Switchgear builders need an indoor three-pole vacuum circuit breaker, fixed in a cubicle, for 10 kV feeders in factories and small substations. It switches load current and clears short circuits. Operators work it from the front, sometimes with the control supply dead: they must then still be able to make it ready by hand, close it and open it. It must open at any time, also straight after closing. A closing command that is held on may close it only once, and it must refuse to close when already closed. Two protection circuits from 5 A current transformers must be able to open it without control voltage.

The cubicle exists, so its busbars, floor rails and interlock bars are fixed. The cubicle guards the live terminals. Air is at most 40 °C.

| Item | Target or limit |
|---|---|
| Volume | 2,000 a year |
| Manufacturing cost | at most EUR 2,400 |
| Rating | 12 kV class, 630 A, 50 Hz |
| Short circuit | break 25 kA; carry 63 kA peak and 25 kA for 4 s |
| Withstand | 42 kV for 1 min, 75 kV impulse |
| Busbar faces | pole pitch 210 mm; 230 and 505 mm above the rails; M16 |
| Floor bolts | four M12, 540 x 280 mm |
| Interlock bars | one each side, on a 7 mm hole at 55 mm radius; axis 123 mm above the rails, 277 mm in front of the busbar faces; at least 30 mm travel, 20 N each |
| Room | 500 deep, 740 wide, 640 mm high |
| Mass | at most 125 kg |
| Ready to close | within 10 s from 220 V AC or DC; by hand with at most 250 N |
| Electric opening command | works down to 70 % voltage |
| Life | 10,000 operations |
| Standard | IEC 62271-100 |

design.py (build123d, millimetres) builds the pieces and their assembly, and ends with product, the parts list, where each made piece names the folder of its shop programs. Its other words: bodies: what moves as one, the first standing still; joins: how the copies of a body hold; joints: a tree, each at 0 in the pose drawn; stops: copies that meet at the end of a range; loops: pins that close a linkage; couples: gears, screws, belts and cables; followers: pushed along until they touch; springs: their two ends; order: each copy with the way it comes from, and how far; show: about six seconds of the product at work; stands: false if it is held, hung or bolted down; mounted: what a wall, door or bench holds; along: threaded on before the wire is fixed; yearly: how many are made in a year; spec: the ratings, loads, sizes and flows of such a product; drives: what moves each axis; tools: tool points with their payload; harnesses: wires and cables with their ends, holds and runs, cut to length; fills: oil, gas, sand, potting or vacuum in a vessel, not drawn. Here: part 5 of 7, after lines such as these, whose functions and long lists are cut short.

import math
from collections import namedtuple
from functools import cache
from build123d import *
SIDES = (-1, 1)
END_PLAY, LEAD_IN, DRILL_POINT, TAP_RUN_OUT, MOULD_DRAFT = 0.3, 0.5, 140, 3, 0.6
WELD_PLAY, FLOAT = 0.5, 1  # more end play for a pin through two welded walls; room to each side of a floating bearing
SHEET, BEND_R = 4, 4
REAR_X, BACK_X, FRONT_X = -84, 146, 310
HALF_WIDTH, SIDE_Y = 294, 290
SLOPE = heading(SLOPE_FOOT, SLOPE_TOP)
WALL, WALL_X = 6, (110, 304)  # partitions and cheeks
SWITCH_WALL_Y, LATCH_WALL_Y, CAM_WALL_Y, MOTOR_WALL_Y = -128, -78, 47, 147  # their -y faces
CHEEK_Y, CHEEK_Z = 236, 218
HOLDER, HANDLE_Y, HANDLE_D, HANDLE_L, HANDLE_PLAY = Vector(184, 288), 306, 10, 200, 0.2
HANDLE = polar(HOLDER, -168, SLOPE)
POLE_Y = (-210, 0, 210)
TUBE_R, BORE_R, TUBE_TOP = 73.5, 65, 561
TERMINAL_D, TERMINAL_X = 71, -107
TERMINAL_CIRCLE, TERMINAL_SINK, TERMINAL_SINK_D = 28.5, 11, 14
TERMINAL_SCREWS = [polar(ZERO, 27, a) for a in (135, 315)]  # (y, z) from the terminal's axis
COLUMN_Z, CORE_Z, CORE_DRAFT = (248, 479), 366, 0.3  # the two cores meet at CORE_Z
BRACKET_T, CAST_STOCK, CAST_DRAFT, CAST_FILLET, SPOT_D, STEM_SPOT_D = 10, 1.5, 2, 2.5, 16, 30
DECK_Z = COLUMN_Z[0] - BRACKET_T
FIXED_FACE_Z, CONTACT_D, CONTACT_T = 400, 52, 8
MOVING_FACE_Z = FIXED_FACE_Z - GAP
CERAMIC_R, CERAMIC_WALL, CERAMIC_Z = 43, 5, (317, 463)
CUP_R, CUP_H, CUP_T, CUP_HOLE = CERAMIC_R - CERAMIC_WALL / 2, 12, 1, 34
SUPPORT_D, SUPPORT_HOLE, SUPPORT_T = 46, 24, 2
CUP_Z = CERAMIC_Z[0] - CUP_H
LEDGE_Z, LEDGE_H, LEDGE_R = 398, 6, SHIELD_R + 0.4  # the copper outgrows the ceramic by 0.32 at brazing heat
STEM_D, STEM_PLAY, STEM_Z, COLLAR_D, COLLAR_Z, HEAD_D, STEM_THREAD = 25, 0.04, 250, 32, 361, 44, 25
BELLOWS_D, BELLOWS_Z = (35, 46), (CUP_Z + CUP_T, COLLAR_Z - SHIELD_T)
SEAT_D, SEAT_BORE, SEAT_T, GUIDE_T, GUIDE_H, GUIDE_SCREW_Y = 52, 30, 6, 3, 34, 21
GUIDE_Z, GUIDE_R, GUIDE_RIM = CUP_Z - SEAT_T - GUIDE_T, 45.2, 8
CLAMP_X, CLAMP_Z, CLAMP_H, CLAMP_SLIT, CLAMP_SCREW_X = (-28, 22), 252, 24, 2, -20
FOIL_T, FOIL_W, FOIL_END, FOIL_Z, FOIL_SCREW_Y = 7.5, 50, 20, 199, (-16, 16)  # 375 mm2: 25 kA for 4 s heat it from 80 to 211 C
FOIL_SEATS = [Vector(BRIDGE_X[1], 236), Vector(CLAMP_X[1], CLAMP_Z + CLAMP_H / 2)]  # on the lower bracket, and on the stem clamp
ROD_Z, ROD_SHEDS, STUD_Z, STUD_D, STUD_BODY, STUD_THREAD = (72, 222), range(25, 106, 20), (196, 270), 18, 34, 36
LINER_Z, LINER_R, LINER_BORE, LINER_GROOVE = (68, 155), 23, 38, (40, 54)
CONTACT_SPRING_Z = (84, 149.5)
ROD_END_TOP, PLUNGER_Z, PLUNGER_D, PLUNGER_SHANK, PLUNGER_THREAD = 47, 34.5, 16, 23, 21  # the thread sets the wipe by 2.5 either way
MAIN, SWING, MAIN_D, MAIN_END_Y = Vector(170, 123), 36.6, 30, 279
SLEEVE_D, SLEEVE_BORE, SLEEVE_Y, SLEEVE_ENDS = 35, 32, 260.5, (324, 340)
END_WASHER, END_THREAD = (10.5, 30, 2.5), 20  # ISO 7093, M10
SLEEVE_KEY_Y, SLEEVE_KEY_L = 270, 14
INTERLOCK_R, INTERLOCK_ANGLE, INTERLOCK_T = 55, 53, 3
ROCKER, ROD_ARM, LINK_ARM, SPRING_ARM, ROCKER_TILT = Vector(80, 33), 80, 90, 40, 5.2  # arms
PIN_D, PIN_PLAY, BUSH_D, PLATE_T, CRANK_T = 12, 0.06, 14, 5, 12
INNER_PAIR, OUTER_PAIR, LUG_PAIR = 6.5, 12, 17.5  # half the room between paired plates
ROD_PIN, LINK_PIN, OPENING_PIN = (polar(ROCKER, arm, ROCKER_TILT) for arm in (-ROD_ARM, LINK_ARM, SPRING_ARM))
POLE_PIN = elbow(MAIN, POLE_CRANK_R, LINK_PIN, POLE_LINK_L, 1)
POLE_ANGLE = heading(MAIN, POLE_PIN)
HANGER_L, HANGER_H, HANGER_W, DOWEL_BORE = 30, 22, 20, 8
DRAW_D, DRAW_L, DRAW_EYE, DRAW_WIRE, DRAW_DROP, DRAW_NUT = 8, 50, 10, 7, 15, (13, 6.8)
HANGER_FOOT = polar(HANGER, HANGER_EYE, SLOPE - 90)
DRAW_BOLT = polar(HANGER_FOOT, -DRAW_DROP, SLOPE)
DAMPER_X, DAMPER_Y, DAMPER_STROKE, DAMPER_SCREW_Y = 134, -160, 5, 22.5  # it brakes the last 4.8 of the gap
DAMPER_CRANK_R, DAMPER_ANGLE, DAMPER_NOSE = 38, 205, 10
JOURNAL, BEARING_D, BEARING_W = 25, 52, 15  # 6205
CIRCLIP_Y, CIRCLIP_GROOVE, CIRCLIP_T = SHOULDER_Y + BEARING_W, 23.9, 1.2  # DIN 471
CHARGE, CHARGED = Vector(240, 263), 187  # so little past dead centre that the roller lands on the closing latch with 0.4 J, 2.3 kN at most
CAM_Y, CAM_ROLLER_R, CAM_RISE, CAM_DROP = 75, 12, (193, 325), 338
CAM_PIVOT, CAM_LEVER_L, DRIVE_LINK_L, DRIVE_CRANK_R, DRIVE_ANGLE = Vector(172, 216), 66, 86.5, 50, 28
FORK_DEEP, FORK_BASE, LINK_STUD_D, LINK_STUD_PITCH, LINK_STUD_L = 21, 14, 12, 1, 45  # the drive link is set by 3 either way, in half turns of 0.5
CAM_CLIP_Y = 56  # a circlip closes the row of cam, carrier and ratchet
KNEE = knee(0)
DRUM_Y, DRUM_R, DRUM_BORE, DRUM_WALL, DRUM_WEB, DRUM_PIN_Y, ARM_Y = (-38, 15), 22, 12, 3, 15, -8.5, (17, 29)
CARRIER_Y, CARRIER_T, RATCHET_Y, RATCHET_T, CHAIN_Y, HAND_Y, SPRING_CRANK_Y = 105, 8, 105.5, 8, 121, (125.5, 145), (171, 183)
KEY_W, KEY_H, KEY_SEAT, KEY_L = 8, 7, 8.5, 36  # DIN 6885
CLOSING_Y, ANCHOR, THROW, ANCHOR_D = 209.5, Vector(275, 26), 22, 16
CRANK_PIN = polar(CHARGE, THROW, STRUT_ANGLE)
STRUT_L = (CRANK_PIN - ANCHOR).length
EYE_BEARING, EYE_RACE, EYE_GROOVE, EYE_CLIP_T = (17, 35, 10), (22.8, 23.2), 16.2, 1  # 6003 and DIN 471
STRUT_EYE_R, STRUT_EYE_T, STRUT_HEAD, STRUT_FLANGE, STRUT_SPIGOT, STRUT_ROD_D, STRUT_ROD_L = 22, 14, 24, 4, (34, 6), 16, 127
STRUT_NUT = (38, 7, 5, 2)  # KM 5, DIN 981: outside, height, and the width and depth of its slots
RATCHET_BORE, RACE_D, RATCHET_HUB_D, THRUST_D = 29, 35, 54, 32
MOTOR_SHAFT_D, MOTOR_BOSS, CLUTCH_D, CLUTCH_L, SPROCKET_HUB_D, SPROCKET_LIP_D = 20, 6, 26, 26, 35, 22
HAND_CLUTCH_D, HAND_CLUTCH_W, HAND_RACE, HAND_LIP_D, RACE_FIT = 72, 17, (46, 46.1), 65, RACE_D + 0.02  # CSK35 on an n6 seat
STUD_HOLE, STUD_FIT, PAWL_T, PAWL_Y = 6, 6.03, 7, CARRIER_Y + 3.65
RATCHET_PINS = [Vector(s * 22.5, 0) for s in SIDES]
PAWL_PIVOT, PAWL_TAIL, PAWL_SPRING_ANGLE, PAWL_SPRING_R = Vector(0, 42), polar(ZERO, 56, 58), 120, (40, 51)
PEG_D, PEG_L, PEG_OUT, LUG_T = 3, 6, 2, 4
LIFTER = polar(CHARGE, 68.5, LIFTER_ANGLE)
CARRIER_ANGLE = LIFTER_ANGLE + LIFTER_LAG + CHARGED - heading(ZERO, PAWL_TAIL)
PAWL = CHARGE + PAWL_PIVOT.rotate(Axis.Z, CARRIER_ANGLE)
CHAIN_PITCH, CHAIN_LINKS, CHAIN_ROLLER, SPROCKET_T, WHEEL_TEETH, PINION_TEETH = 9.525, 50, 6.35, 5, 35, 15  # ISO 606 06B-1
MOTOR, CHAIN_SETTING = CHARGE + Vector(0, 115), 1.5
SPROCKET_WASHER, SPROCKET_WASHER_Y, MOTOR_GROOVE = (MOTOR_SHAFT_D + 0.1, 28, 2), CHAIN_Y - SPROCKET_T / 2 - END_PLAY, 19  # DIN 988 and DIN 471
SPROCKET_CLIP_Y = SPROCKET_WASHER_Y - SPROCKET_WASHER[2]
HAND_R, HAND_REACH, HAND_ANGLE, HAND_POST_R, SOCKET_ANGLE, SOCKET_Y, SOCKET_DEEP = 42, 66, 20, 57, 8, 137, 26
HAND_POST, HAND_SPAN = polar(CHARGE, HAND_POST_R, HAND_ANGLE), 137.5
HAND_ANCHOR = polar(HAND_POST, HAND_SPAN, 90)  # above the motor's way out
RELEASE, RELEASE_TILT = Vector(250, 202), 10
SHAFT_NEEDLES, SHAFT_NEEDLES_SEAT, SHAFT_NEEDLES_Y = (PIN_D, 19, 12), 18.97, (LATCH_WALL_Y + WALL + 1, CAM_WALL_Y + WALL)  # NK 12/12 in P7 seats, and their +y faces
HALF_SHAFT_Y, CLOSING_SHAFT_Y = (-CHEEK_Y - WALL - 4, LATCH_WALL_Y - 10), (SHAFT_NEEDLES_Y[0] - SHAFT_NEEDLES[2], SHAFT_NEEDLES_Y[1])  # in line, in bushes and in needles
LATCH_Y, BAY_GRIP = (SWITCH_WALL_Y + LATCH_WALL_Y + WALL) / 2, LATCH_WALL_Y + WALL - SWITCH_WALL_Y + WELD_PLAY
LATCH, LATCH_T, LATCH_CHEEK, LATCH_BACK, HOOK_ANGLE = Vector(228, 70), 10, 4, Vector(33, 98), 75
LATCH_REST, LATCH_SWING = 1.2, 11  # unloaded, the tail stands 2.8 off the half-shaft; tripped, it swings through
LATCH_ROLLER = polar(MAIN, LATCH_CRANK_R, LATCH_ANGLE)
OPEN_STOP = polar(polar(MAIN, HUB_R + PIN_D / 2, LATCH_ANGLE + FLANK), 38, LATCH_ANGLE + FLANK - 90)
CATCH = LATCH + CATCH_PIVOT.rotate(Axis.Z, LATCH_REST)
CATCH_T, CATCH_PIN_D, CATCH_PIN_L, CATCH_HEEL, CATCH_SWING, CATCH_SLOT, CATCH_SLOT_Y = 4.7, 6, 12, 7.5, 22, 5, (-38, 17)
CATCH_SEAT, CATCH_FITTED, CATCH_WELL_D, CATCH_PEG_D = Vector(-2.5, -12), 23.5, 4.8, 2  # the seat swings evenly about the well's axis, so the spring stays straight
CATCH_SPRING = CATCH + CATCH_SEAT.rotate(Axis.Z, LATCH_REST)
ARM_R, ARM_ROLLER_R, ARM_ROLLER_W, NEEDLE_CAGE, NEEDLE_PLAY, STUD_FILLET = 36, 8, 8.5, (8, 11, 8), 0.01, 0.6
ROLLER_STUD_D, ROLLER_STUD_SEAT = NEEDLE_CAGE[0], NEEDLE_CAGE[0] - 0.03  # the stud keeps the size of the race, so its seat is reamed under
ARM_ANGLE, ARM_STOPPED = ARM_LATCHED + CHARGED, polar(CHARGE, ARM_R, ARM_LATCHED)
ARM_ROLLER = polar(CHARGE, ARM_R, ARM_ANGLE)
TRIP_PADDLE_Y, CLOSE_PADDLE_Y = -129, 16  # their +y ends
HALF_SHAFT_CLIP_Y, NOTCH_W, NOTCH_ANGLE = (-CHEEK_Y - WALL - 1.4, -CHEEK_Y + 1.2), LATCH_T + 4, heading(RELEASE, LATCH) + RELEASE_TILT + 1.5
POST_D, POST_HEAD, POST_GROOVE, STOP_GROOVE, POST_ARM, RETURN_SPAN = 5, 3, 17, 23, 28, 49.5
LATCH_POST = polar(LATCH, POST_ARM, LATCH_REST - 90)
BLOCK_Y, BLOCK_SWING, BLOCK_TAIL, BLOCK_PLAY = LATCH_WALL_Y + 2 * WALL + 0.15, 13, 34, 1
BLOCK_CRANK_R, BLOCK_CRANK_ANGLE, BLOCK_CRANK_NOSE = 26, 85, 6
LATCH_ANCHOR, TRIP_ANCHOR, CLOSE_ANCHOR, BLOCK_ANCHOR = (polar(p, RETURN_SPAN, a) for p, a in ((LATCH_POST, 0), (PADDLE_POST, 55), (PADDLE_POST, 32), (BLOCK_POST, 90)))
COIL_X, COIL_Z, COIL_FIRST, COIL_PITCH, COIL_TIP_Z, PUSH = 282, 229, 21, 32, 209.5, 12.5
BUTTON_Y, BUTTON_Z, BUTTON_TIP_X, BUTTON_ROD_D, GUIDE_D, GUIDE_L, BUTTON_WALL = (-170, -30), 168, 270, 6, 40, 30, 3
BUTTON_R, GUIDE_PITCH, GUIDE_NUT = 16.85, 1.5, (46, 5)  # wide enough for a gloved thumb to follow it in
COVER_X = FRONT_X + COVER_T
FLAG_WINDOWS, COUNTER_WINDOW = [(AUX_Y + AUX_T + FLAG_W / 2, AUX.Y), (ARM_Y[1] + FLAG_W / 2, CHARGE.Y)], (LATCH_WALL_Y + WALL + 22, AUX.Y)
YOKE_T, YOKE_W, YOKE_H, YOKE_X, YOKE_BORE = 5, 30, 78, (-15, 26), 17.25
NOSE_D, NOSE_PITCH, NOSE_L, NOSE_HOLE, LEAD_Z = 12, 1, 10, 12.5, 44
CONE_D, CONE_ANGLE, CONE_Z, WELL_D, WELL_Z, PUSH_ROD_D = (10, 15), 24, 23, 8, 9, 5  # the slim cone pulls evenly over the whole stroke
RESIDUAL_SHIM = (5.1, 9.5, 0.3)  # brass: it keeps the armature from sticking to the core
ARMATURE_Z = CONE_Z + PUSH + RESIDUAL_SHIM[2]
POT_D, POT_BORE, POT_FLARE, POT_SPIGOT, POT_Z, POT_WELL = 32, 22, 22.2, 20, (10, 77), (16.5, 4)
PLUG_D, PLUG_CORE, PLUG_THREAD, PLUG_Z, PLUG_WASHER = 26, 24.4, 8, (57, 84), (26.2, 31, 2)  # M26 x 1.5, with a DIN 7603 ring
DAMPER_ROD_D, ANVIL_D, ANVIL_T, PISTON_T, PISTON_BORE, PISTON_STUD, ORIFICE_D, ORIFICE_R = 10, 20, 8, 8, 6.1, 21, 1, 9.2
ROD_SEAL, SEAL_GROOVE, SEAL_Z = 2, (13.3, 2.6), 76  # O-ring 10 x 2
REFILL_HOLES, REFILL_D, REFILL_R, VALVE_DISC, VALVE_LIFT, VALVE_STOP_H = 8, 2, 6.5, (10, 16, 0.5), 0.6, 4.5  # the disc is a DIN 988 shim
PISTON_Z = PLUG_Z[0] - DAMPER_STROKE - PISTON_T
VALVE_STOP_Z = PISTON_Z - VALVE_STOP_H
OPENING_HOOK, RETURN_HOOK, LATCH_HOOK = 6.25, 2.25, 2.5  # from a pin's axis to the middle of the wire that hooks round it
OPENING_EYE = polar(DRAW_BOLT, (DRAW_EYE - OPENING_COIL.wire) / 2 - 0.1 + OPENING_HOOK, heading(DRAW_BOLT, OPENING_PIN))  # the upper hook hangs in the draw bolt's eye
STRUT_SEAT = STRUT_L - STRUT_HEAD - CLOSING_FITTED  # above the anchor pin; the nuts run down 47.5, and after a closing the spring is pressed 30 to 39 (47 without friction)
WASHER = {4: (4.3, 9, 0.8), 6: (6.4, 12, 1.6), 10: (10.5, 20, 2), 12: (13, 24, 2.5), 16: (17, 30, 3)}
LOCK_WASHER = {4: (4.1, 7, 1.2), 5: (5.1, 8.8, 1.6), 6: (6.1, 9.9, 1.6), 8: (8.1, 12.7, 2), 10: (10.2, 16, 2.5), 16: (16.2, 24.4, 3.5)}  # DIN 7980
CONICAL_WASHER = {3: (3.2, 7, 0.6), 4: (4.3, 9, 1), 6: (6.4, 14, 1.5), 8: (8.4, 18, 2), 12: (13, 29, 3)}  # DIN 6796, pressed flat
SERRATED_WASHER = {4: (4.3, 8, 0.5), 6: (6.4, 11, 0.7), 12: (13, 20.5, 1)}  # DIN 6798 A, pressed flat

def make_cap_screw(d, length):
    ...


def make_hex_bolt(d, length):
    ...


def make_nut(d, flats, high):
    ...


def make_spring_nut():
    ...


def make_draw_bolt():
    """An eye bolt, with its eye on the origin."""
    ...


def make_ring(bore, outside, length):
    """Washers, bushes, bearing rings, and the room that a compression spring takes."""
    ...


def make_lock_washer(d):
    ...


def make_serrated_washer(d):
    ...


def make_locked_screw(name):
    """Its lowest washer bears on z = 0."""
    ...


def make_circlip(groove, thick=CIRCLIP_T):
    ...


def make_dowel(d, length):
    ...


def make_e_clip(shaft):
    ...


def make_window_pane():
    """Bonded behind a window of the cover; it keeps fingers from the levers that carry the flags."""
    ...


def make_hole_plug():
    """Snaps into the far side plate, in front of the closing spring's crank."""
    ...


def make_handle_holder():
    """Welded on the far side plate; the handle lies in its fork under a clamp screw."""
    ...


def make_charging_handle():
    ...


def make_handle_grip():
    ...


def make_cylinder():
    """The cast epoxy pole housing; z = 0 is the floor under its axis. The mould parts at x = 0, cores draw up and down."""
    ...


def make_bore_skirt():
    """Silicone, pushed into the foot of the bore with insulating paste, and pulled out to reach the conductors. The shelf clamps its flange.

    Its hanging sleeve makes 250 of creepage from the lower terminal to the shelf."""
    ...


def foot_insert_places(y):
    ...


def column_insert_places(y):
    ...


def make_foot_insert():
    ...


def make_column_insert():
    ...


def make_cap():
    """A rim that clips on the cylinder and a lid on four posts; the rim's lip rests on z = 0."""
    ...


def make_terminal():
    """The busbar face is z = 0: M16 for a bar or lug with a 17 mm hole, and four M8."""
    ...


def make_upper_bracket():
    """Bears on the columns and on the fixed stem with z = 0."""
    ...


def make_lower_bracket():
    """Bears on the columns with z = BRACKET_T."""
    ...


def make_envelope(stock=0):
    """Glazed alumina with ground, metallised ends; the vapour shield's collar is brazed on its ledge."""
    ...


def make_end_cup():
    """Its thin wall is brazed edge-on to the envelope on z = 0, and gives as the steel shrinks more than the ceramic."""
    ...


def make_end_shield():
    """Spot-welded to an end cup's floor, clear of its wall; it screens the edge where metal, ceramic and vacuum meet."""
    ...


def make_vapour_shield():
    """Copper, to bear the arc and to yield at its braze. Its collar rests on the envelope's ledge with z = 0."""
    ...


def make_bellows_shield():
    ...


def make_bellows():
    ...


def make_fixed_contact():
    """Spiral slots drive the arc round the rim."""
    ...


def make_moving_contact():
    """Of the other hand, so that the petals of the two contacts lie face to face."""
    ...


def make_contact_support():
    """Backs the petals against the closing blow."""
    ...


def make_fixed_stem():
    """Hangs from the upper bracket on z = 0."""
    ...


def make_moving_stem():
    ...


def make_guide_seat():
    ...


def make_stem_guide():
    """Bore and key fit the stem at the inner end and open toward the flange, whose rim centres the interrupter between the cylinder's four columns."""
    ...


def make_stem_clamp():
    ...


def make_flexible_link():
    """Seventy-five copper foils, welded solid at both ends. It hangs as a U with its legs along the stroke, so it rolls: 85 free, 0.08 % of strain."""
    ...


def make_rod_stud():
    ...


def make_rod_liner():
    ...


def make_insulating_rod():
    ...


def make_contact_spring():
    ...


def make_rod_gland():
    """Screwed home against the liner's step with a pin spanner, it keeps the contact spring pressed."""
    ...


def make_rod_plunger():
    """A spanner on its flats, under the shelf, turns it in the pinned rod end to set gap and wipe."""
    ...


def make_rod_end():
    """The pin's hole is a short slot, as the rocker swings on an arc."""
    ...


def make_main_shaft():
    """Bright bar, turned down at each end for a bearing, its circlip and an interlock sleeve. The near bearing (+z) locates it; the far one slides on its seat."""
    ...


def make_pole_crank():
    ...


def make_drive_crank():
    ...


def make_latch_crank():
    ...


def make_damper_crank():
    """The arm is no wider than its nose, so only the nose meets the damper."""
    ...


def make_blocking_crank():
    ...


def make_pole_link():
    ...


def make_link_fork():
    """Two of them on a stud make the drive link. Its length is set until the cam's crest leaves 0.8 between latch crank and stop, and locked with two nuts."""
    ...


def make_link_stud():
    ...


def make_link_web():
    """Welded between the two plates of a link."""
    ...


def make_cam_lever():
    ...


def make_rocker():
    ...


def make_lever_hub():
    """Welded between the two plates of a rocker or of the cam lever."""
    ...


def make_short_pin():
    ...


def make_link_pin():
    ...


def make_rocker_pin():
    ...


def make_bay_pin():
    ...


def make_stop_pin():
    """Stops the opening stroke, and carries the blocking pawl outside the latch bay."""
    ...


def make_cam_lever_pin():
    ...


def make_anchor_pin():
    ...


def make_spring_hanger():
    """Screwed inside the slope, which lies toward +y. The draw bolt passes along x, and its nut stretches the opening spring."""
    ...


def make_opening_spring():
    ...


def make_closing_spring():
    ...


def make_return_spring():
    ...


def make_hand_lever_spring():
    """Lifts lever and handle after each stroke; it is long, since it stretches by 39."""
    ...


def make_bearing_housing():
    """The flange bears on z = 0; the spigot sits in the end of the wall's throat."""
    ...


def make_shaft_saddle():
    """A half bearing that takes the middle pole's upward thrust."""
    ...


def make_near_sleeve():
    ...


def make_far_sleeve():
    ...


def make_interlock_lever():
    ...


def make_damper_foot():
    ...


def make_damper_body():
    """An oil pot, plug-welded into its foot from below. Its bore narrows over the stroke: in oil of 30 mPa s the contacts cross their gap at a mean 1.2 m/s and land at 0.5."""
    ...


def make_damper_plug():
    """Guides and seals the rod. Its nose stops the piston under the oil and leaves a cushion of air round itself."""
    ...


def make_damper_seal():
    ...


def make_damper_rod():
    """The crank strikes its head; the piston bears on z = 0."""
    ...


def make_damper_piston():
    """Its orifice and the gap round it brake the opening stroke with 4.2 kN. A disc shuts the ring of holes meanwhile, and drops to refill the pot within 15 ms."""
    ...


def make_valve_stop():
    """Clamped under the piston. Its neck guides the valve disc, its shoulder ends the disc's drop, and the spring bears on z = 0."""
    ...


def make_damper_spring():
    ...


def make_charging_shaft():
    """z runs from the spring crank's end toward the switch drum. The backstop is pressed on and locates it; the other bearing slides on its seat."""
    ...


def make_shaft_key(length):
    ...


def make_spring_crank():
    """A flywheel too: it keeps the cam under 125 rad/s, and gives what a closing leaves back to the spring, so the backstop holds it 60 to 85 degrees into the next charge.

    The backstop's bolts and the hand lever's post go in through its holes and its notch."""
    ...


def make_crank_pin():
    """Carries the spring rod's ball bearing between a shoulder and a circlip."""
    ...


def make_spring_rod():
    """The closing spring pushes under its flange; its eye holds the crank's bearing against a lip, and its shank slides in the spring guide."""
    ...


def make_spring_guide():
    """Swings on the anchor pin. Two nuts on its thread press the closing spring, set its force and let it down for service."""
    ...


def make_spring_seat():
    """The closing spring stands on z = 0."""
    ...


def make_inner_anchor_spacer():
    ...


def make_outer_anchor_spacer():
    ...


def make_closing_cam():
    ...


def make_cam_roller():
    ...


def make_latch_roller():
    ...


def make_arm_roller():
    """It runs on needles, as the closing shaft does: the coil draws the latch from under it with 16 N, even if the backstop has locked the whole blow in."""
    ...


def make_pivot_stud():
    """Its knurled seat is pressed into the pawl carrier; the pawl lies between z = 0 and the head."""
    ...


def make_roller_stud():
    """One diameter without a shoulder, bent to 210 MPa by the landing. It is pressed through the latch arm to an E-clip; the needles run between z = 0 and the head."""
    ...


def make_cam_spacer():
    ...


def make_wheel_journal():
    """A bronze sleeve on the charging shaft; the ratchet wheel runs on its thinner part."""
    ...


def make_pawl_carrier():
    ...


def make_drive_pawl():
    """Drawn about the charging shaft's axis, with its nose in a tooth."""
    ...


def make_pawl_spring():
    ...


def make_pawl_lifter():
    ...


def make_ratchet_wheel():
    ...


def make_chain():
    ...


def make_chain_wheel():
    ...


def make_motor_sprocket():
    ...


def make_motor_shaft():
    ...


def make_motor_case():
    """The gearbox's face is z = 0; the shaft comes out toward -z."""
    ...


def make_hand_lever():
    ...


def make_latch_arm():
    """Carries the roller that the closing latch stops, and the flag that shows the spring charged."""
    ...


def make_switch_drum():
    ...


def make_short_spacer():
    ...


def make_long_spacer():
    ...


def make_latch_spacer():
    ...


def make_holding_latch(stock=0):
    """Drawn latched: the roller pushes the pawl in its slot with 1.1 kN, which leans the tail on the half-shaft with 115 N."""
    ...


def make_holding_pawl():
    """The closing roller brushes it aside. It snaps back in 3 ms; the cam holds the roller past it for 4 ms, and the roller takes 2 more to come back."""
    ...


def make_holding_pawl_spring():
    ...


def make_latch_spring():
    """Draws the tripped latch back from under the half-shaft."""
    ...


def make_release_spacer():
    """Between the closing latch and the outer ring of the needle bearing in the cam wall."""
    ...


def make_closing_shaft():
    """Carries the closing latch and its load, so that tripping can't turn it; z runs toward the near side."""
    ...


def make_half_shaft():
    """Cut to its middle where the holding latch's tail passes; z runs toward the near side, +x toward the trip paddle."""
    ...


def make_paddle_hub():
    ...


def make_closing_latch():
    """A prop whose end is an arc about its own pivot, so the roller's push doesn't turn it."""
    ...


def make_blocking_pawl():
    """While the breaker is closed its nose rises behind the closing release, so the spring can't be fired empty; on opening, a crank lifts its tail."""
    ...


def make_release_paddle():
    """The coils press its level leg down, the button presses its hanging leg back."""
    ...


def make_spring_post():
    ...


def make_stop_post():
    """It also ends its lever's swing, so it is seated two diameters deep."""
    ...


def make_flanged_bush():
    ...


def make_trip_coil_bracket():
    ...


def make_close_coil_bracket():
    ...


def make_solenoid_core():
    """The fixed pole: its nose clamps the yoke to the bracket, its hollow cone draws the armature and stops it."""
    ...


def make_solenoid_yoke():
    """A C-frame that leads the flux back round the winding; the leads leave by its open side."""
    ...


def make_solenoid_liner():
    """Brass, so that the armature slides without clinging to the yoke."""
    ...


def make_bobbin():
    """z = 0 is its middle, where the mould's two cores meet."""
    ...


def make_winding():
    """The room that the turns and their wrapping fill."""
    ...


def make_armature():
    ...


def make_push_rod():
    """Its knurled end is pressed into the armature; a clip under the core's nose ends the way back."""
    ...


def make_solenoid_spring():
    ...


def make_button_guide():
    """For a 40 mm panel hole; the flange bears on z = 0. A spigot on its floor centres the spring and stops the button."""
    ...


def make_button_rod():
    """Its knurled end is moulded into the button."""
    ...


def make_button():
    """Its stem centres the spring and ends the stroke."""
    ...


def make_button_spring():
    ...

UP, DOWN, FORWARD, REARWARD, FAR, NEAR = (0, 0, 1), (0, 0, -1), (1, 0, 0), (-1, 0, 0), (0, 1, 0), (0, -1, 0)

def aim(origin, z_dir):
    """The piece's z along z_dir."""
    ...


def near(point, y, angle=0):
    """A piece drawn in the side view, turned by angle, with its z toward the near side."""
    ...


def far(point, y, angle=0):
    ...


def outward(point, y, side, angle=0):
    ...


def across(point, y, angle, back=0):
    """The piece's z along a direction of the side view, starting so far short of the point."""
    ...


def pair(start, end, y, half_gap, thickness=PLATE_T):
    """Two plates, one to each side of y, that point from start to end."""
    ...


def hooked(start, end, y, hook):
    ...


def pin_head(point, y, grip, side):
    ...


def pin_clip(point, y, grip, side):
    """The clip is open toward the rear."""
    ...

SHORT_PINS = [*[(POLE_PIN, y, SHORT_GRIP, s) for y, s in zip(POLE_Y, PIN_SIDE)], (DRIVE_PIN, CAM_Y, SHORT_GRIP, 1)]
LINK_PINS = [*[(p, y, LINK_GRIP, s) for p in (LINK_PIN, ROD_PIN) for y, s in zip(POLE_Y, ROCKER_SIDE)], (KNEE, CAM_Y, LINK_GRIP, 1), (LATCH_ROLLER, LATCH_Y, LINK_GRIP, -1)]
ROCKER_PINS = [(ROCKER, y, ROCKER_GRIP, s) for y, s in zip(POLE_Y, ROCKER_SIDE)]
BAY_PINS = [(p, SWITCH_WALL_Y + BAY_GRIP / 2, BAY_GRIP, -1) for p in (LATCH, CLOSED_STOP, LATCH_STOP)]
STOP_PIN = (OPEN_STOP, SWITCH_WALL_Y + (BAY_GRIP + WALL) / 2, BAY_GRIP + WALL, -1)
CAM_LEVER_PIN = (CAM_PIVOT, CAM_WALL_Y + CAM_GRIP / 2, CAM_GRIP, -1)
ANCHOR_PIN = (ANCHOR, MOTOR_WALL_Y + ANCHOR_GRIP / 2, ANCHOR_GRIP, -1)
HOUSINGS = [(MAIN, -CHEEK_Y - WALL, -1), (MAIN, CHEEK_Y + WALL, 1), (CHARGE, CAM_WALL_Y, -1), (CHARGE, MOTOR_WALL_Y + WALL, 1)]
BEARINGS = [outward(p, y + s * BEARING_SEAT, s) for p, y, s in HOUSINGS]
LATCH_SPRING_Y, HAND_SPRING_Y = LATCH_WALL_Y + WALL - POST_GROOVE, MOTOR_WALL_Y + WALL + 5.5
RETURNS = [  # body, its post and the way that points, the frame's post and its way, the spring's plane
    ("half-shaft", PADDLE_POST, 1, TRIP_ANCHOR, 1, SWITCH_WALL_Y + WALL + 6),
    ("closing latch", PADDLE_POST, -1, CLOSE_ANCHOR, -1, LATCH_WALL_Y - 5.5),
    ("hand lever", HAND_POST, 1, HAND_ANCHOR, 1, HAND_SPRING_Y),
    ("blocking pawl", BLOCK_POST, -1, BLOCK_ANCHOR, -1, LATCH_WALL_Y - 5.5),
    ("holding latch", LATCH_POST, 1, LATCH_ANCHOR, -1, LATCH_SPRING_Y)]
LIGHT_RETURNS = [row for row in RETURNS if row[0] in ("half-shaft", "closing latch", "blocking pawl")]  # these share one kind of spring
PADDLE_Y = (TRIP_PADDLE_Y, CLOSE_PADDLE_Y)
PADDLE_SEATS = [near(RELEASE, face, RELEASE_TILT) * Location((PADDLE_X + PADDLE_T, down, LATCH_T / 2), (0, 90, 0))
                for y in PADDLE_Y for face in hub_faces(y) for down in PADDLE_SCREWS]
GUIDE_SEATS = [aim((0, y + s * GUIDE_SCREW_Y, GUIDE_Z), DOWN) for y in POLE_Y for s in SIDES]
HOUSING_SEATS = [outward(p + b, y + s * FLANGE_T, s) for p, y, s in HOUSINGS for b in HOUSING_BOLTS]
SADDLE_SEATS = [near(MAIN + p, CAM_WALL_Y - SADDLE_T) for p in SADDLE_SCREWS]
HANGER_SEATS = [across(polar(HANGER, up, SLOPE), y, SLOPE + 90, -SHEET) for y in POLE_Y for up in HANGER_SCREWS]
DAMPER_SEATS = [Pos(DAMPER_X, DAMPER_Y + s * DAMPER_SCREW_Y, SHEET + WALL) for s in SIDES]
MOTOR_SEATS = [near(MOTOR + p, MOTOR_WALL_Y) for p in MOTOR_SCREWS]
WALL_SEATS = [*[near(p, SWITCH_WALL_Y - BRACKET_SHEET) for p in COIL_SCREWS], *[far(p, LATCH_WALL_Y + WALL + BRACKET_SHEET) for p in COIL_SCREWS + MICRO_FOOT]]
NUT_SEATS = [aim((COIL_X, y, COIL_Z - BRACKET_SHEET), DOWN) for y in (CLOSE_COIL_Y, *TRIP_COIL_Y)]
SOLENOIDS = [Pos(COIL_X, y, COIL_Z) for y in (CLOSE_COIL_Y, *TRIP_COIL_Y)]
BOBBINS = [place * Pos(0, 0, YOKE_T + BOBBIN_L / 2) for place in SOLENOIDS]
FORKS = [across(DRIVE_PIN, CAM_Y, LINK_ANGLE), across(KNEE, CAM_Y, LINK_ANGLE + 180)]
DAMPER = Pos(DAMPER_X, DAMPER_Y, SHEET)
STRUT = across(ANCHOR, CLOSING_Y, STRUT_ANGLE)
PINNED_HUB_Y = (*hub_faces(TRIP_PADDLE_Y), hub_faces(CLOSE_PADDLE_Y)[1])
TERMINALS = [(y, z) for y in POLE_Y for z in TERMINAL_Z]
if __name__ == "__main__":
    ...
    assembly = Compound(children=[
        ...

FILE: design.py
        *[aim((FRONT_X, y, z), REARWARD) * make_window_pane() for y, z in (*FLAG_WINDOWS, COUNTER_WINDOW)],  # Window pane
        far(CHARGE, SIDE_Y) * make_hole_plug(),  # Hole plug-1
        across(HOLDER, SIDE_Y, SLOPE) * make_handle_holder(),  # Handle holder-1
        across(HANDLE, HANDLE_Y, SLOPE, -20) * make_charging_handle(),  # Charging handle-1
        across(HANDLE, HANDLE_Y, SLOPE) * make_handle_grip(),  # Handle grip-1
        across(HOLDER, HANDLE_Y, SLOPE + 90, -HANDLE_D / 2 - 10) * make_cap_screw(6, 10),  # Holder screw-1

        *[Pos(0, y, 0) * make_cylinder() for y in POLE_Y],  # Insulating cylinder
        *[Pos(0, y, 0) * make_bore_skirt() for y in POLE_Y],  # Bore skirt
        *[place * make_foot_insert() for y in POLE_Y for place in foot_insert_places(y)],  # Foot insert
        *[place * make_column_insert() for y in POLE_Y for place in column_insert_places(y)],  # Column insert
        *[place * Pos(0, 0, -SHEET) * Rot(180, 0, 0) * make_locked_screw("Pole bolt") for y in POLE_Y for place in foot_insert_places(y)],  # Pole bolt
        *[Pos(0, y, TUBE_TOP) * make_cap() for y in POLE_Y],  # Pole cap
        *[aim((TERMINAL_X, y, z), FORWARD) * make_terminal() for y, z in TERMINALS],  # Terminal
        *[aim((TERMINAL_X + TERMINAL_SINK, y + p.X, z + p.Y), REARWARD) * make_locked_screw("Terminal screw") for y, z in TERMINALS for p in TERMINAL_SCREWS],  # Terminal screw
        *[aim((TERMINAL_X, y, z), REARWARD) * make_ring(*WASHER[16]) for y, z in TERMINALS],  # Busbar washer
        *[aim((TERMINAL_X - 3, y, z), REARWARD) * make_lock_washer(16) for y, z in TERMINALS],  # Busbar lock washer
        *[aim((TERMINAL_X - 6.5, y, z), REARWARD) * make_cap_screw(16, 40) for y, z in TERMINALS],  # Busbar screw
        *[Pos(0, y, COLUMN_Z[1]) * make_upper_bracket() for y in POLE_Y],  # Upper bracket
        *[Pos(0, y, DECK_Z) * make_lower_bracket() for y in POLE_Y],  # Lower bracket
        *[place * Pos(0, 0, -BRACKET_T) * Rot(180, 0, 0) * make_locked_screw("Bracket screw") for y in POLE_Y for place in column_insert_places(y)],  # Bracket screw
        *[Pos(0, y, COLUMN_Z[1] + BRACKET_T) * make_ring(*CONICAL_WASHER[12]) for y in POLE_Y],  # Stem washer
        *[Pos(0, y, COLUMN_Z[1] + BRACKET_T + 3) * make_cap_screw(12, 35) for y in POLE_Y],  # Stem screw
        *[Pos(0, y, CERAMIC_Z[0]) * make_envelope() for y in POLE_Y],  # Envelope
        *[aim((0, y, z), w) * make_end_cup() for y in POLE_Y for z, w in zip(CERAMIC_Z, (DOWN, UP))],  # End cup
        *[aim((0, y, z), w) * make_end_shield() for y in POLE_Y for z, w in zip(CERAMIC_Z, (DOWN, UP))],  # End shield
        *[Pos(0, y, LEDGE_Z) * make_vapour_shield() for y in POLE_Y],  # Vapour shield
        *[aim((0, y, CERAMIC_Z[1] + CUP_H - CUP_T), DOWN) * make_ring(44, 54, 1) for y in POLE_Y],  # Getter
        *[Pos(0, y, COLUMN_Z[1]) * make_fixed_stem() for y in POLE_Y],  # Fixed stem
        *[Pos(0, y, FIXED_FACE_Z) * make_fixed_contact() for y in POLE_Y],  # Fixed contact
        *[aim((0, y, MOVING_FACE_Z), DOWN) * make_moving_contact() for y in POLE_Y],  # Moving contact
        *[Pos(0, y, z) * make_contact_support() for y in POLE_Y for z in (MOVING_FACE_Z - CONTACT_T - SUPPORT_T, FIXED_FACE_Z + CONTACT_T)],  # Contact support
        *[Pos(0, y, STEM_Z) * make_moving_stem() for y in POLE_Y],  # Moving stem
        *[Pos(0, y, COLLAR_Z) * make_bellows_shield() for y in POLE_Y],  # Bellows shield
        *[Pos(0, y, BELLOWS_Z[0]) * make_bellows() for y in POLE_Y],  # Bellows
        *[Pos(0, y, CUP_Z - SEAT_T) * make_guide_seat() for y in POLE_Y],  # Guide seat
        *[Pos(0, y, GUIDE_Z) * make_stem_guide() for y in POLE_Y],  # Stem guide
        *[seat * make_locked_screw("Guide screw") for seat in GUIDE_SEATS],  # Guide screw
        *[Pos(0, y, CLAMP_Z) * make_stem_clamp() for y in POLE_Y],  # Stem clamp
        *[aim((CLAMP_SCREW_X, y - FOIL_W / 2, CLAMP_Z + CLAMP_H / 2), NEAR) * make_locked_screw("Clamp screw") for y in POLE_Y],  # Clamp screw
        *[Pos(0, y, 0) * make_flexible_link() for y in POLE_Y],  # Flexible link
        *[aim((seat.X + FOIL_T, y + dy, seat.Y), FORWARD) * make_locked_screw("Link screw") for y in POLE_Y for seat in FOIL_SEATS for dy in FOIL_SCREW_Y],  # Link screw
        *[Pos(0, y, ROD_Z[0]) * make_insulating_rod() for y in POLE_Y],  # Insulating rod
        *[Pos(0, y, STUD_Z[0]) * make_rod_stud() for y in POLE_Y],  # Rod stud
        *[Pos(0, y, STEM_Z - 6) * make_nut(12, 18, 6) for y in POLE_Y],  # Stem locknut
        *[Pos(0, y, LINER_Z[0]) * make_rod_liner() for y in POLE_Y],  # Rod liner
        *[Pos(0, y, CONTACT_SPRING_Z[0]) * make_contact_spring() for y in POLE_Y],  # Contact spring
        *[Pos(0, y, PLUNGER_Z) * make_rod_plunger() for y in POLE_Y],  # Rod plunger
        *[Pos(0, y, LINER_Z[0]) * make_rod_gland() for y in POLE_Y],  # Rod gland
        *[Pos(0, y, ROD_END_TOP) * make_nut(12, 18, 6) for y in POLE_Y],  # Rod locknut
        *[Pos(0, y, ROD_PIN.Y) * make_rod_end() for y in POLE_Y],  # Rod end

        near(MAIN, 0) * make_main_shaft(),  # Main shaft-1
        *[near(MAIN, y + CRANK_T / 2, POLE_ANGLE) * make_pole_crank() for y in POLE_Y],  # Pole crank
        near(MAIN, CAM_Y + CRANK_T / 2, DRIVE_ANGLE) * make_drive_crank(),  # Drive crank-1
        *[place * make_latch_crank() for place in pair(MAIN, LATCH_ROLLER, LATCH_Y, INNER_PAIR)],  # Latch crank
        near(MAIN, DAMPER_Y + CRANK_T / 2, DAMPER_ANGLE) * make_damper_crank(),  # Damper crank-1
        near(MAIN, BLOCK_Y + 2, BLOCK_CRANK_ANGLE) * make_blocking_crank(),  # Blocking crank-1
        *[outward(p, y, s, 180 * (s > 0)) * make_bearing_housing() for p, y, s in HOUSINGS],  # Bearing housing
        *[seat * make_locked_screw("Housing bolt") for seat in HOUSING_SEATS],  # Housing bolt
        *[place * make_ring(JOURNAL, 33.6, BEARING_W) for place in BEARINGS[:3]],  # Bearing inner ring
        *[place * make_ring(34, BEARING_D, BEARING_W) for place in BEARINGS[:3]],  # Bearing outer ring
        BEARINGS[3] * make_ring(JOURNAL, 33.6, BEARING_W),  # Backstop inner ring-1
        BEARINGS[3] * make_ring(33.7, BEARING_D, BEARING_W),  # Backstop outer ring-1
        *[place * make_circlip(CIRCLIP_GROOVE) for place in (near(MAIN, -CIRCLIP_Y), far(MAIN, CIRCLIP_Y + FLOAT), near(CHARGE, CAM_CLIP_Y))],  # Shaft circlip
        near(MAIN, CAM_WALL_Y) * make_shaft_saddle(),  # Shaft saddle-1
        *[seat * make_locked_screw("Saddle screw") for seat in SADDLE_SEATS],  # Saddle screw
        near(MAIN, -SLEEVE_Y) * make_near_sleeve(),  # Near sleeve-1
        far(MAIN, SLEEVE_Y + FLOAT) * make_far_sleeve(),  # Far sleeve-1
        *[outward(MAIN, s * (y - INTERLOCK_T - 1), s, INTERLOCK_ANGLE) * make_interlock_lever() for s, y in zip(SIDES, SLEEVE_ENDS)],  # Interlock lever
        *[outward(MAIN, s * SLEEVE_KEY_Y, s) * make_shaft_key(SLEEVE_KEY_L) for s in SIDES],  # Sleeve key
        *[outward(MAIN, s * MAIN_END_Y, s) * make_ring(*END_WASHER) for s in SIDES],  # Sleeve washer
        *[outward(MAIN, s * (MAIN_END_Y + END_WASHER[2]), s) * make_lock_washer(10) for s in SIDES],  # Sleeve lock washer
        *[outward(MAIN, s * (MAIN_END_Y + END_WASHER[2] + LOCK_WASHER[10][2]), s) * make_hex_bolt(10, 20) for s in SIDES],  # Sleeve bolt
        *[place * make_pole_link() for y in POLE_Y for place in pair(POLE_PIN, LINK_PIN, y, INNER_PAIR)],  # Pole link
        *[place * make_link_fork() for place in FORKS],  # Link fork
        FORKS[0] * Pos(0, 0, (DRIVE_LINK_L - LINK_STUD_L) / 2) * make_link_stud(),  # Link stud-1
        *[place * Pos(0, 0, FORK_DEEP + FORK_BASE) * make_nut(LINK_STUD_D, 18, 6) for place in FORKS],  # Link locknut
        *[near((POLE_PIN + LINK_PIN) / 2, y + INNER_PAIR) * make_link_web() for y in POLE_Y],  # Link web
        *[place * make_rocker() for y in POLE_Y for place in pair(ROCKER, LINK_PIN, y, OUTER_PAIR)],  # Rocker
        *[place * make_cam_lever() for place in pair(CAM_PIVOT, KNEE, CAM_Y, OUTER_PAIR)],  # Cam lever
        *[near(ROCKER, y + OUTER_PAIR) * make_lever_hub() for y in POLE_Y],  # Lever hub
        near(CAM_PIVOT, CAM_Y + OUTER_PAIR) * make_lever_hub(),  # Lever hub-4
        *[pin_head(*pin) * make_short_pin() for pin in SHORT_PINS],  # Short pin
        *[pin_head(*pin) * make_link_pin() for pin in LINK_PINS],  # Link pin
        *[pin_head(*pin) * make_rocker_pin() for pin in ROCKER_PINS],  # Rocker pin
        *[pin_head(*pin) * make_bay_pin() for pin in BAY_PINS],  # Bay pin
        pin_head(*STOP_PIN) * make_stop_pin(),  # Stop pin-1
        pin_head(*CAM_LEVER_PIN) * make_cam_lever_pin(),  # Cam lever pin-1
        *[pin_clip(*pin) * make_e_clip(PIN_D) for pin in (*SHORT_PINS, *LINK_PINS, *ROCKER_PINS, *BAY_PINS, STOP_PIN, CAM_LEVER_PIN)],  # Pin clip
        *[near(HANGER_FOOT, y, SLOPE) * make_spring_hanger() for y in POLE_Y],  # Spring hanger
        *[seat * make_locked_screw("Hanger screw") for seat in HANGER_SEATS],  # Hanger screw
        *[across(DRAW_BOLT, y, SLOPE) * make_draw_bolt() for y in POLE_Y],  # Draw bolt
        *[across(HANGER_FOOT, y, SLOPE, -HANGER_L - k * DRAW_NUT[1]) * make_nut(DRAW_D, *DRAW_NUT) for y in POLE_Y for k in range(2)],  # Draw nut
        *[near(OPENING_PIN, y + 16) * make_dowel(DOWEL_BORE, 32) for y in POLE_Y],  # Rocker spring pin
        *[hooked(OPENING_PIN, OPENING_EYE, y, OPENING_HOOK) * make_opening_spring() for y in POLE_Y],  # Opening spring
        DAMPER * make_damper_foot(),  # Damper foot-1
        DAMPER * make_damper_body(),  # Damper body-1
        DAMPER * make_damper_plug(),  # Damper plug-1
        DAMPER * Pos(0, 0, POT_Z[1]) * make_ring(*PLUG_WASHER),  # Plug washer-1
        DAMPER * Pos(0, 0, SEAL_Z) * make_damper_seal(),  # Damper seal-1
        DAMPER * Pos(0, 0, POT_Z[0]) * make_damper_spring(),  # Damper spring-1
        DAMPER * Pos(0, 0, PISTON_Z) * make_damper_piston(),  # Damper piston-1
        DAMPER * aim((0, 0, PISTON_Z - VALVE_LIFT), DOWN) * make_ring(*VALVE_DISC),  # Valve disc-1
        DAMPER * Pos(0, 0, VALVE_STOP_Z) * make_valve_stop(),  # Valve stop-1
        DAMPER * aim((0, 0, VALVE_STOP_Z), DOWN) * make_nut(6, 10, 6),  # Piston nut-1
        DAMPER * Pos(0, 0, PISTON_Z + PISTON_T) * make_damper_rod(),  # Damper rod-1
        *[seat * make_locked_screw("Damper screw") for seat in DAMPER_SEATS],  # Damper screw

        near(CHARGE, SPRING_CRANK_Y[1], CARRIER_ANGLE) * make_charging_shaft(),  # Charging shaft-1
        near(CHARGE, SPRING_CRANK_Y[1]) * make_spring_crank(),  # Spring crank-1
        far(CRANK_PIN, SPRING_CRANK_Y[1]) * make_crank_pin(),  # Crank pin-1
        pin_head(*ANCHOR_PIN) * make_anchor_pin(),  # Anchor pin-1
        pin_clip(*ANCHOR_PIN) * make_e_clip(ANCHOR_D),  # Anchor clip-1
        far(ANCHOR, MOTOR_WALL_Y + WALL) * make_inner_anchor_spacer(),  # Inner anchor spacer-1
        near(ANCHOR, CHEEK_Y) * make_outer_anchor_spacer(),  # Outer anchor spacer-1
        STRUT * make_spring_guide(),  # Spring guide-1
        *[STRUT * Pos(0, 0, STRUT_SEAT - STRUT_FLANGE - k * STRUT_NUT[1]) * make_spring_nut() for k in (2, 1)],  # Spring nut
        STRUT * Pos(0, 0, STRUT_SEAT) * make_spring_seat(),  # Spring seat-1
        STRUT * Pos(0, 0, STRUT_SEAT) * make_closing_spring(),  # Closing spring-1
        STRUT * Pos(0, 0, STRUT_L) * make_spring_rod(),  # Spring rod-1
        far(CRANK_PIN, CLOSING_Y - EYE_BEARING[2] / 2) * make_ring(EYE_BEARING[0], EYE_RACE[0], EYE_BEARING[2]),  # Crank bearing inner ring-1
        far(CRANK_PIN, CLOSING_Y - EYE_BEARING[2] / 2) * make_ring(EYE_RACE[1], *EYE_BEARING[1:]),  # Crank bearing outer ring-1
        far(CRANK_PIN, CLOSING_Y + EYE_BEARING[2] / 2) * make_circlip(EYE_GROOVE, EYE_CLIP_T),  # Crank circlip-1
        near(CHARGE, SPRING_CRANK_Y[0]) * make_ring(JOURNAL, 33, 1),  # Shaft shim-1
        near(CHARGE, CARRIER_Y - KEY_L / 2, CARRIER_ANGLE) * make_shaft_key(KEY_L),  # Shaft key-1
        near(CHARGE, CAM_Y + CRANK_T / 2, CARRIER_ANGLE) * make_closing_cam(),  # Closing cam-1
        near(CHARGE, CAM_Y - CRANK_T / 2) * make_cam_spacer(),  # Cam spacer-1
        near(KNEE, CAM_Y + INNER_PAIR - 0.25) * make_cam_roller(),  # Cam roller-1
        far(CAM_PIVOT, CAM_WALL_Y + WALL) * make_short_spacer(),  # Short spacer-1
        far(LATCH_ROLLER, LATCH_Y + OUTER_PAIR) * make_short_spacer(),  # Short spacer-2
        near(CAM_PIVOT, MOTOR_WALL_Y) * make_long_spacer(),  # Long spacer-1
        near(CHARGE, CARRIER_Y, CARRIER_ANGLE) * make_pawl_carrier(),  # Pawl carrier-1
        near(CHARGE, PAWL_Y + PAWL_T / 2, CARRIER_ANGLE) * make_drive_pawl(),  # Drive pawl-1
        far(PAWL, CARRIER_Y) * make_pivot_stud(),  # Pivot stud-1
        across(CHARGE, PAWL_Y, CARRIER_ANGLE + PAWL_SPRING_ANGLE, -PAWL_SPRING_R[0]) * make_pawl_spring(),  # Pawl spring-1
        *[across(CHARGE, PAWL_Y, CARRIER_ANGLE + PAWL_SPRING_ANGLE, back - r) * make_dowel(PEG_D, PEG_L) for r, back in zip(PAWL_SPRING_R, (PEG_L - PEG_OUT, PEG_OUT))],  # Spring peg
        far(LIFTER, CAM_WALL_Y + WALL) * make_pawl_lifter(),  # Pawl lifter-1
        near(LIFTER, CAM_WALL_Y) * make_locked_screw("Lifter screw"),  # Lifter screw-1
        far(CHARGE, CARRIER_Y) * make_wheel_journal(),  # Wheel journal-1
        near(CHARGE, RATCHET_Y) * make_ratchet_wheel(),  # Ratchet wheel-1
        near(CHARGE, CHAIN_Y) * make_chain_wheel(),  # Chain wheel-1
        *[near(CHARGE + p, CHAIN_Y + SPROCKET_T / 2) * make_dowel(5, 16) for p in RATCHET_PINS],  # Wheel pin
        near(CHARGE, CHAIN_Y) * make_chain(),  # Chain-1
        near(MOTOR, CHAIN_Y) * make_motor_sprocket(),  # Motor sprocket-1
        far(MOTOR, CHAIN_Y - SPROCKET_T / 2) * make_ring(MOTOR_SHAFT_D, CLUTCH_D, CLUTCH_L),  # Motor clutch-1
        near(MOTOR, SPROCKET_WASHER_Y) * make_ring(*SPROCKET_WASHER),  # Sprocket washer-1
        near(MOTOR, SPROCKET_CLIP_Y) * make_circlip(MOTOR_GROOVE),  # Sprocket clip-1
        far(MOTOR, MOTOR_WALL_Y + WALL) * make_motor_case(),  # Motor case-1
        far(MOTOR, MOTOR_WALL_Y + WALL) * make_motor_shaft(),  # Motor shaft-1
        *[seat * make_locked_screw("Motor screw") for seat in MOTOR_SEATS],  # Motor screw
        near(CHARGE, HAND_Y[1], SOCKET_ANGLE) * make_hand_lever(),  # Hand lever-1
        far(CHARGE, HAND_Y[0]) * make_ring(HAND_RACE[1], HAND_CLUTCH_D, HAND_CLUTCH_W),  # Hand clutch-1

        far(CHARGE, HAND_Y[0]) * make_ring(RACE_D, HAND_RACE[0], HAND_CLUTCH_W),  # Hand clutch inner ring-1
        far(CHARGE, CHAIN_Y + SPROCKET_T / 2) * make_ring(RACE_D + 0.1, 45, 2),  # Thrust washer-1
        near(CHARGE, ARM_Y[1], CARRIER_ANGLE) * make_latch_arm(),  # Latch arm-1
        across(CHARGE, sum(ARM_Y) / 2, CARRIER_ANGLE, SLEEVE_D / 2) * make_dowel(6, SLEEVE_D),  # Arm pin-1
        near(ARM_ROLLER, ARM_Y[0]) * make_roller_stud(),  # Roller stud-1
        far(ARM_ROLLER, ARM_Y[1], ARM_ANGLE + 180) * make_e_clip(ROLLER_STUD_D),  # Stud clip-1
        near(ARM_ROLLER, ARM_Y[0] - END_PLAY / 2) * make_ring(*NEEDLE_CAGE),  # Needle cage-1
        near(ARM_ROLLER, ARM_Y[0] - END_PLAY / 2) * make_arm_roller(),  # Arm roller-1
        near(CHARGE, DRUM_Y[1], CARRIER_ANGLE) * make_switch_drum(),  # Switch drum-1
        across(CHARGE, DRUM_PIN_Y, CARRIER_ANGLE + 90, 9) * make_dowel(3, 18),  # Drum pin-1

        near(LATCH_ROLLER, LATCH_Y + INNER_PAIR - 0.25) * make_latch_roller(),  # Latch roller-1
        near(LATCH, LATCH_Y + LATCH_T / 2, LATCH_REST) * make_holding_latch(),  # Holding latch-1
        near(CATCH, LATCH_Y + CATCH_T / 2, LATCH_REST) * make_holding_pawl(),  # Holding pawl-1
        near(CATCH, LATCH_Y + CATCH_PIN_L / 2) * make_dowel(CATCH_PIN_D, CATCH_PIN_L),  # Holding pawl pin-1
        across(CATCH_SPRING, LATCH_Y, LATCH_REST, PEG_L - PEG_OUT) * make_dowel(CATCH_PEG_D, PEG_L),  # Holding pawl peg-1
        across(CATCH_SPRING, LATCH_Y, LATCH_REST) * make_holding_pawl_spring(),  # Holding pawl spring-1
        *[outward(LATCH, LATCH_Y + s * (LATCH_T / 2 + END_PLAY), s) * make_latch_spacer() for s in SIDES],  # Latch spacer
        near(RELEASE, HALF_SHAFT_Y[1], RELEASE_TILT) * make_half_shaft(),  # Half-shaft-1
        near(RELEASE, CLOSING_SHAFT_Y[1], RELEASE_TILT) * make_closing_shaft(),  # Closing shaft-1
        *[far(RELEASE, y) * make_flanged_bush() for y in (-CHEEK_Y, SWITCH_WALL_Y + WALL)],  # Release bush
        *[near(RELEASE, y) * make_ring(*SHAFT_NEEDLES) for y in SHAFT_NEEDLES_Y],  # Needle bearing
        *[far(RELEASE, y, 180) * make_e_clip(PIN_D) for y in HALF_SHAFT_CLIP_Y],  # Half-shaft clip
        far(RELEASE, CLOSE_PADDLE_Y) * make_release_spacer(),  # Release spacer-1
        *[near(RELEASE, y, RELEASE_TILT) * make_paddle_hub() for y in PINNED_HUB_Y],  # Paddle hub
        *[across(RELEASE, y - LATCH_T / 2, RELEASE_TILT, 9) * make_dowel(3, 18) for y in PINNED_HUB_Y],  # Hub pin
        near(RELEASE, CLOSE_PADDLE_Y, RELEASE_TILT) * make_closing_latch(),  # Closing latch-1
        near(OPEN_STOP, BLOCK_Y) * make_blocking_pawl(),  # Blocking pawl-1
        *[near(RELEASE, y, RELEASE_TILT) * make_release_paddle() for y in PADDLE_Y],  # Release paddle
        *[seat * make_locked_screw("Paddle screw") for seat in PADDLE_SEATS],  # Paddle screw
        *[outward(p, y - s * STOP_GROOVE, s) * make_stop_post() for _, p, s, _, _, y in RETURNS[:3]],  # Stop post
        *[outward(p, y - s * POST_GROOVE, s) * make_spring_post() for _, p, s, _, _, y in RETURNS[3:]],  # Spring post
        *[outward(p, y - s * POST_GROOVE, s) * make_spring_post() for _, _, _, p, s, y in RETURNS],  # Spring post
        *[hooked(b, a, y, RETURN_HOOK) * make_return_spring() for _, a, _, b, _, y in LIGHT_RETURNS],  # Return spring
        hooked(HAND_ANCHOR, HAND_POST, HAND_SPRING_Y, RETURN_HOOK) * make_hand_lever_spring(),  # Hand lever spring-1
        hooked(LATCH_ANCHOR, LATCH_POST, LATCH_SPRING_Y, LATCH_HOOK) * make_latch_spring(),  # Latch spring-1
        Pos(COIL_X, SWITCH_WALL_Y, COIL_Z) * make_trip_coil_bracket(),  # Trip coil bracket-1
        Pos(COIL_X, LATCH_WALL_Y + WALL, COIL_Z) * make_close_coil_bracket(),  # Close coil bracket-1
        *[seat * make_locked_screw("Wall screw") for seat in WALL_SEATS],  # Wall screw
        *[place * make_solenoid_core() for place in SOLENOIDS],  # Solenoid core
        *[place * make_solenoid_yoke() for place in SOLENOIDS],  # Solenoid yoke
        *[place * Pos(0, 0, YOKE_T) * make_solenoid_liner() for place in SOLENOIDS],  # Solenoid liner
        *[place * make_bobbin() for place in BOBBINS],  # Bobbin
        *[place * make_winding() for place in BOBBINS[:2]],  # Voltage winding
        *[place * make_winding() for place in BOBBINS[2:]],  # Current winding
        *[place * Pos(0, 0, ARMATURE_Z) * make_armature() for place in SOLENOIDS],  # Armature
        *[place * Pos(0, 0, CONE_Z + PUSH) * make_ring(*RESIDUAL_SHIM) for place in SOLENOIDS],  # Residual shim
        *[place * make_push_rod() for place in SOLENOIDS],  # Push rod
        *[place * Pos(0, 0, WELL_Z) * make_solenoid_spring() for place in SOLENOIDS],  # Solenoid spring
        *[place * aim((0, 0, -NOSE_L), DOWN) * make_e_clip(PUSH_ROD_D) for place in SOLENOIDS],  # Push rod clip
        *[seat * make_serrated_washer(NOSE_D) for seat in NUT_SEATS],  # Solenoid washer
        *[seat * Pos(0, 0, SERRATED_WASHER[NOSE_D][2]) * make_nut(NOSE_D, 18, 6) for seat in NUT_SEATS],  # Solenoid nut
        *[aim((COVER_X, y, BUTTON_Z), FORWARD) * make_button_guide() for y in BUTTON_Y],  # Button guide
        *[aim((FRONT_X, y, BUTTON_Z), REARWARD) * make_nut(GUIDE_D, *GUIDE_NUT) for y in BUTTON_Y],  # Button nut
        *[aim((COVER_X + BUTTON_WALL - GUIDE_L, y, BUTTON_Z), FORWARD) * make_button_spring() for y in BUTTON_Y],  # Button spring
        aim((COVER_X, BUTTON_Y[0], BUTTON_Z), FORWARD) * make_button(),  # Trip button-1
        aim((COVER_X, BUTTON_Y[1], BUTTON_Z), FORWARD) * make_button(),  # Close button-1
        *[aim((COVER_X, y, BUTTON_Z), FORWARD) * make_button_rod() for y in BUTTON_Y],  # Button rod
        *[aim((COVER_X - GUIDE_L, y, BUTTON_Z), REARWARD) * make_e_clip(BUTTON_ROD_D) for y in BUTTON_Y],  # Button clip
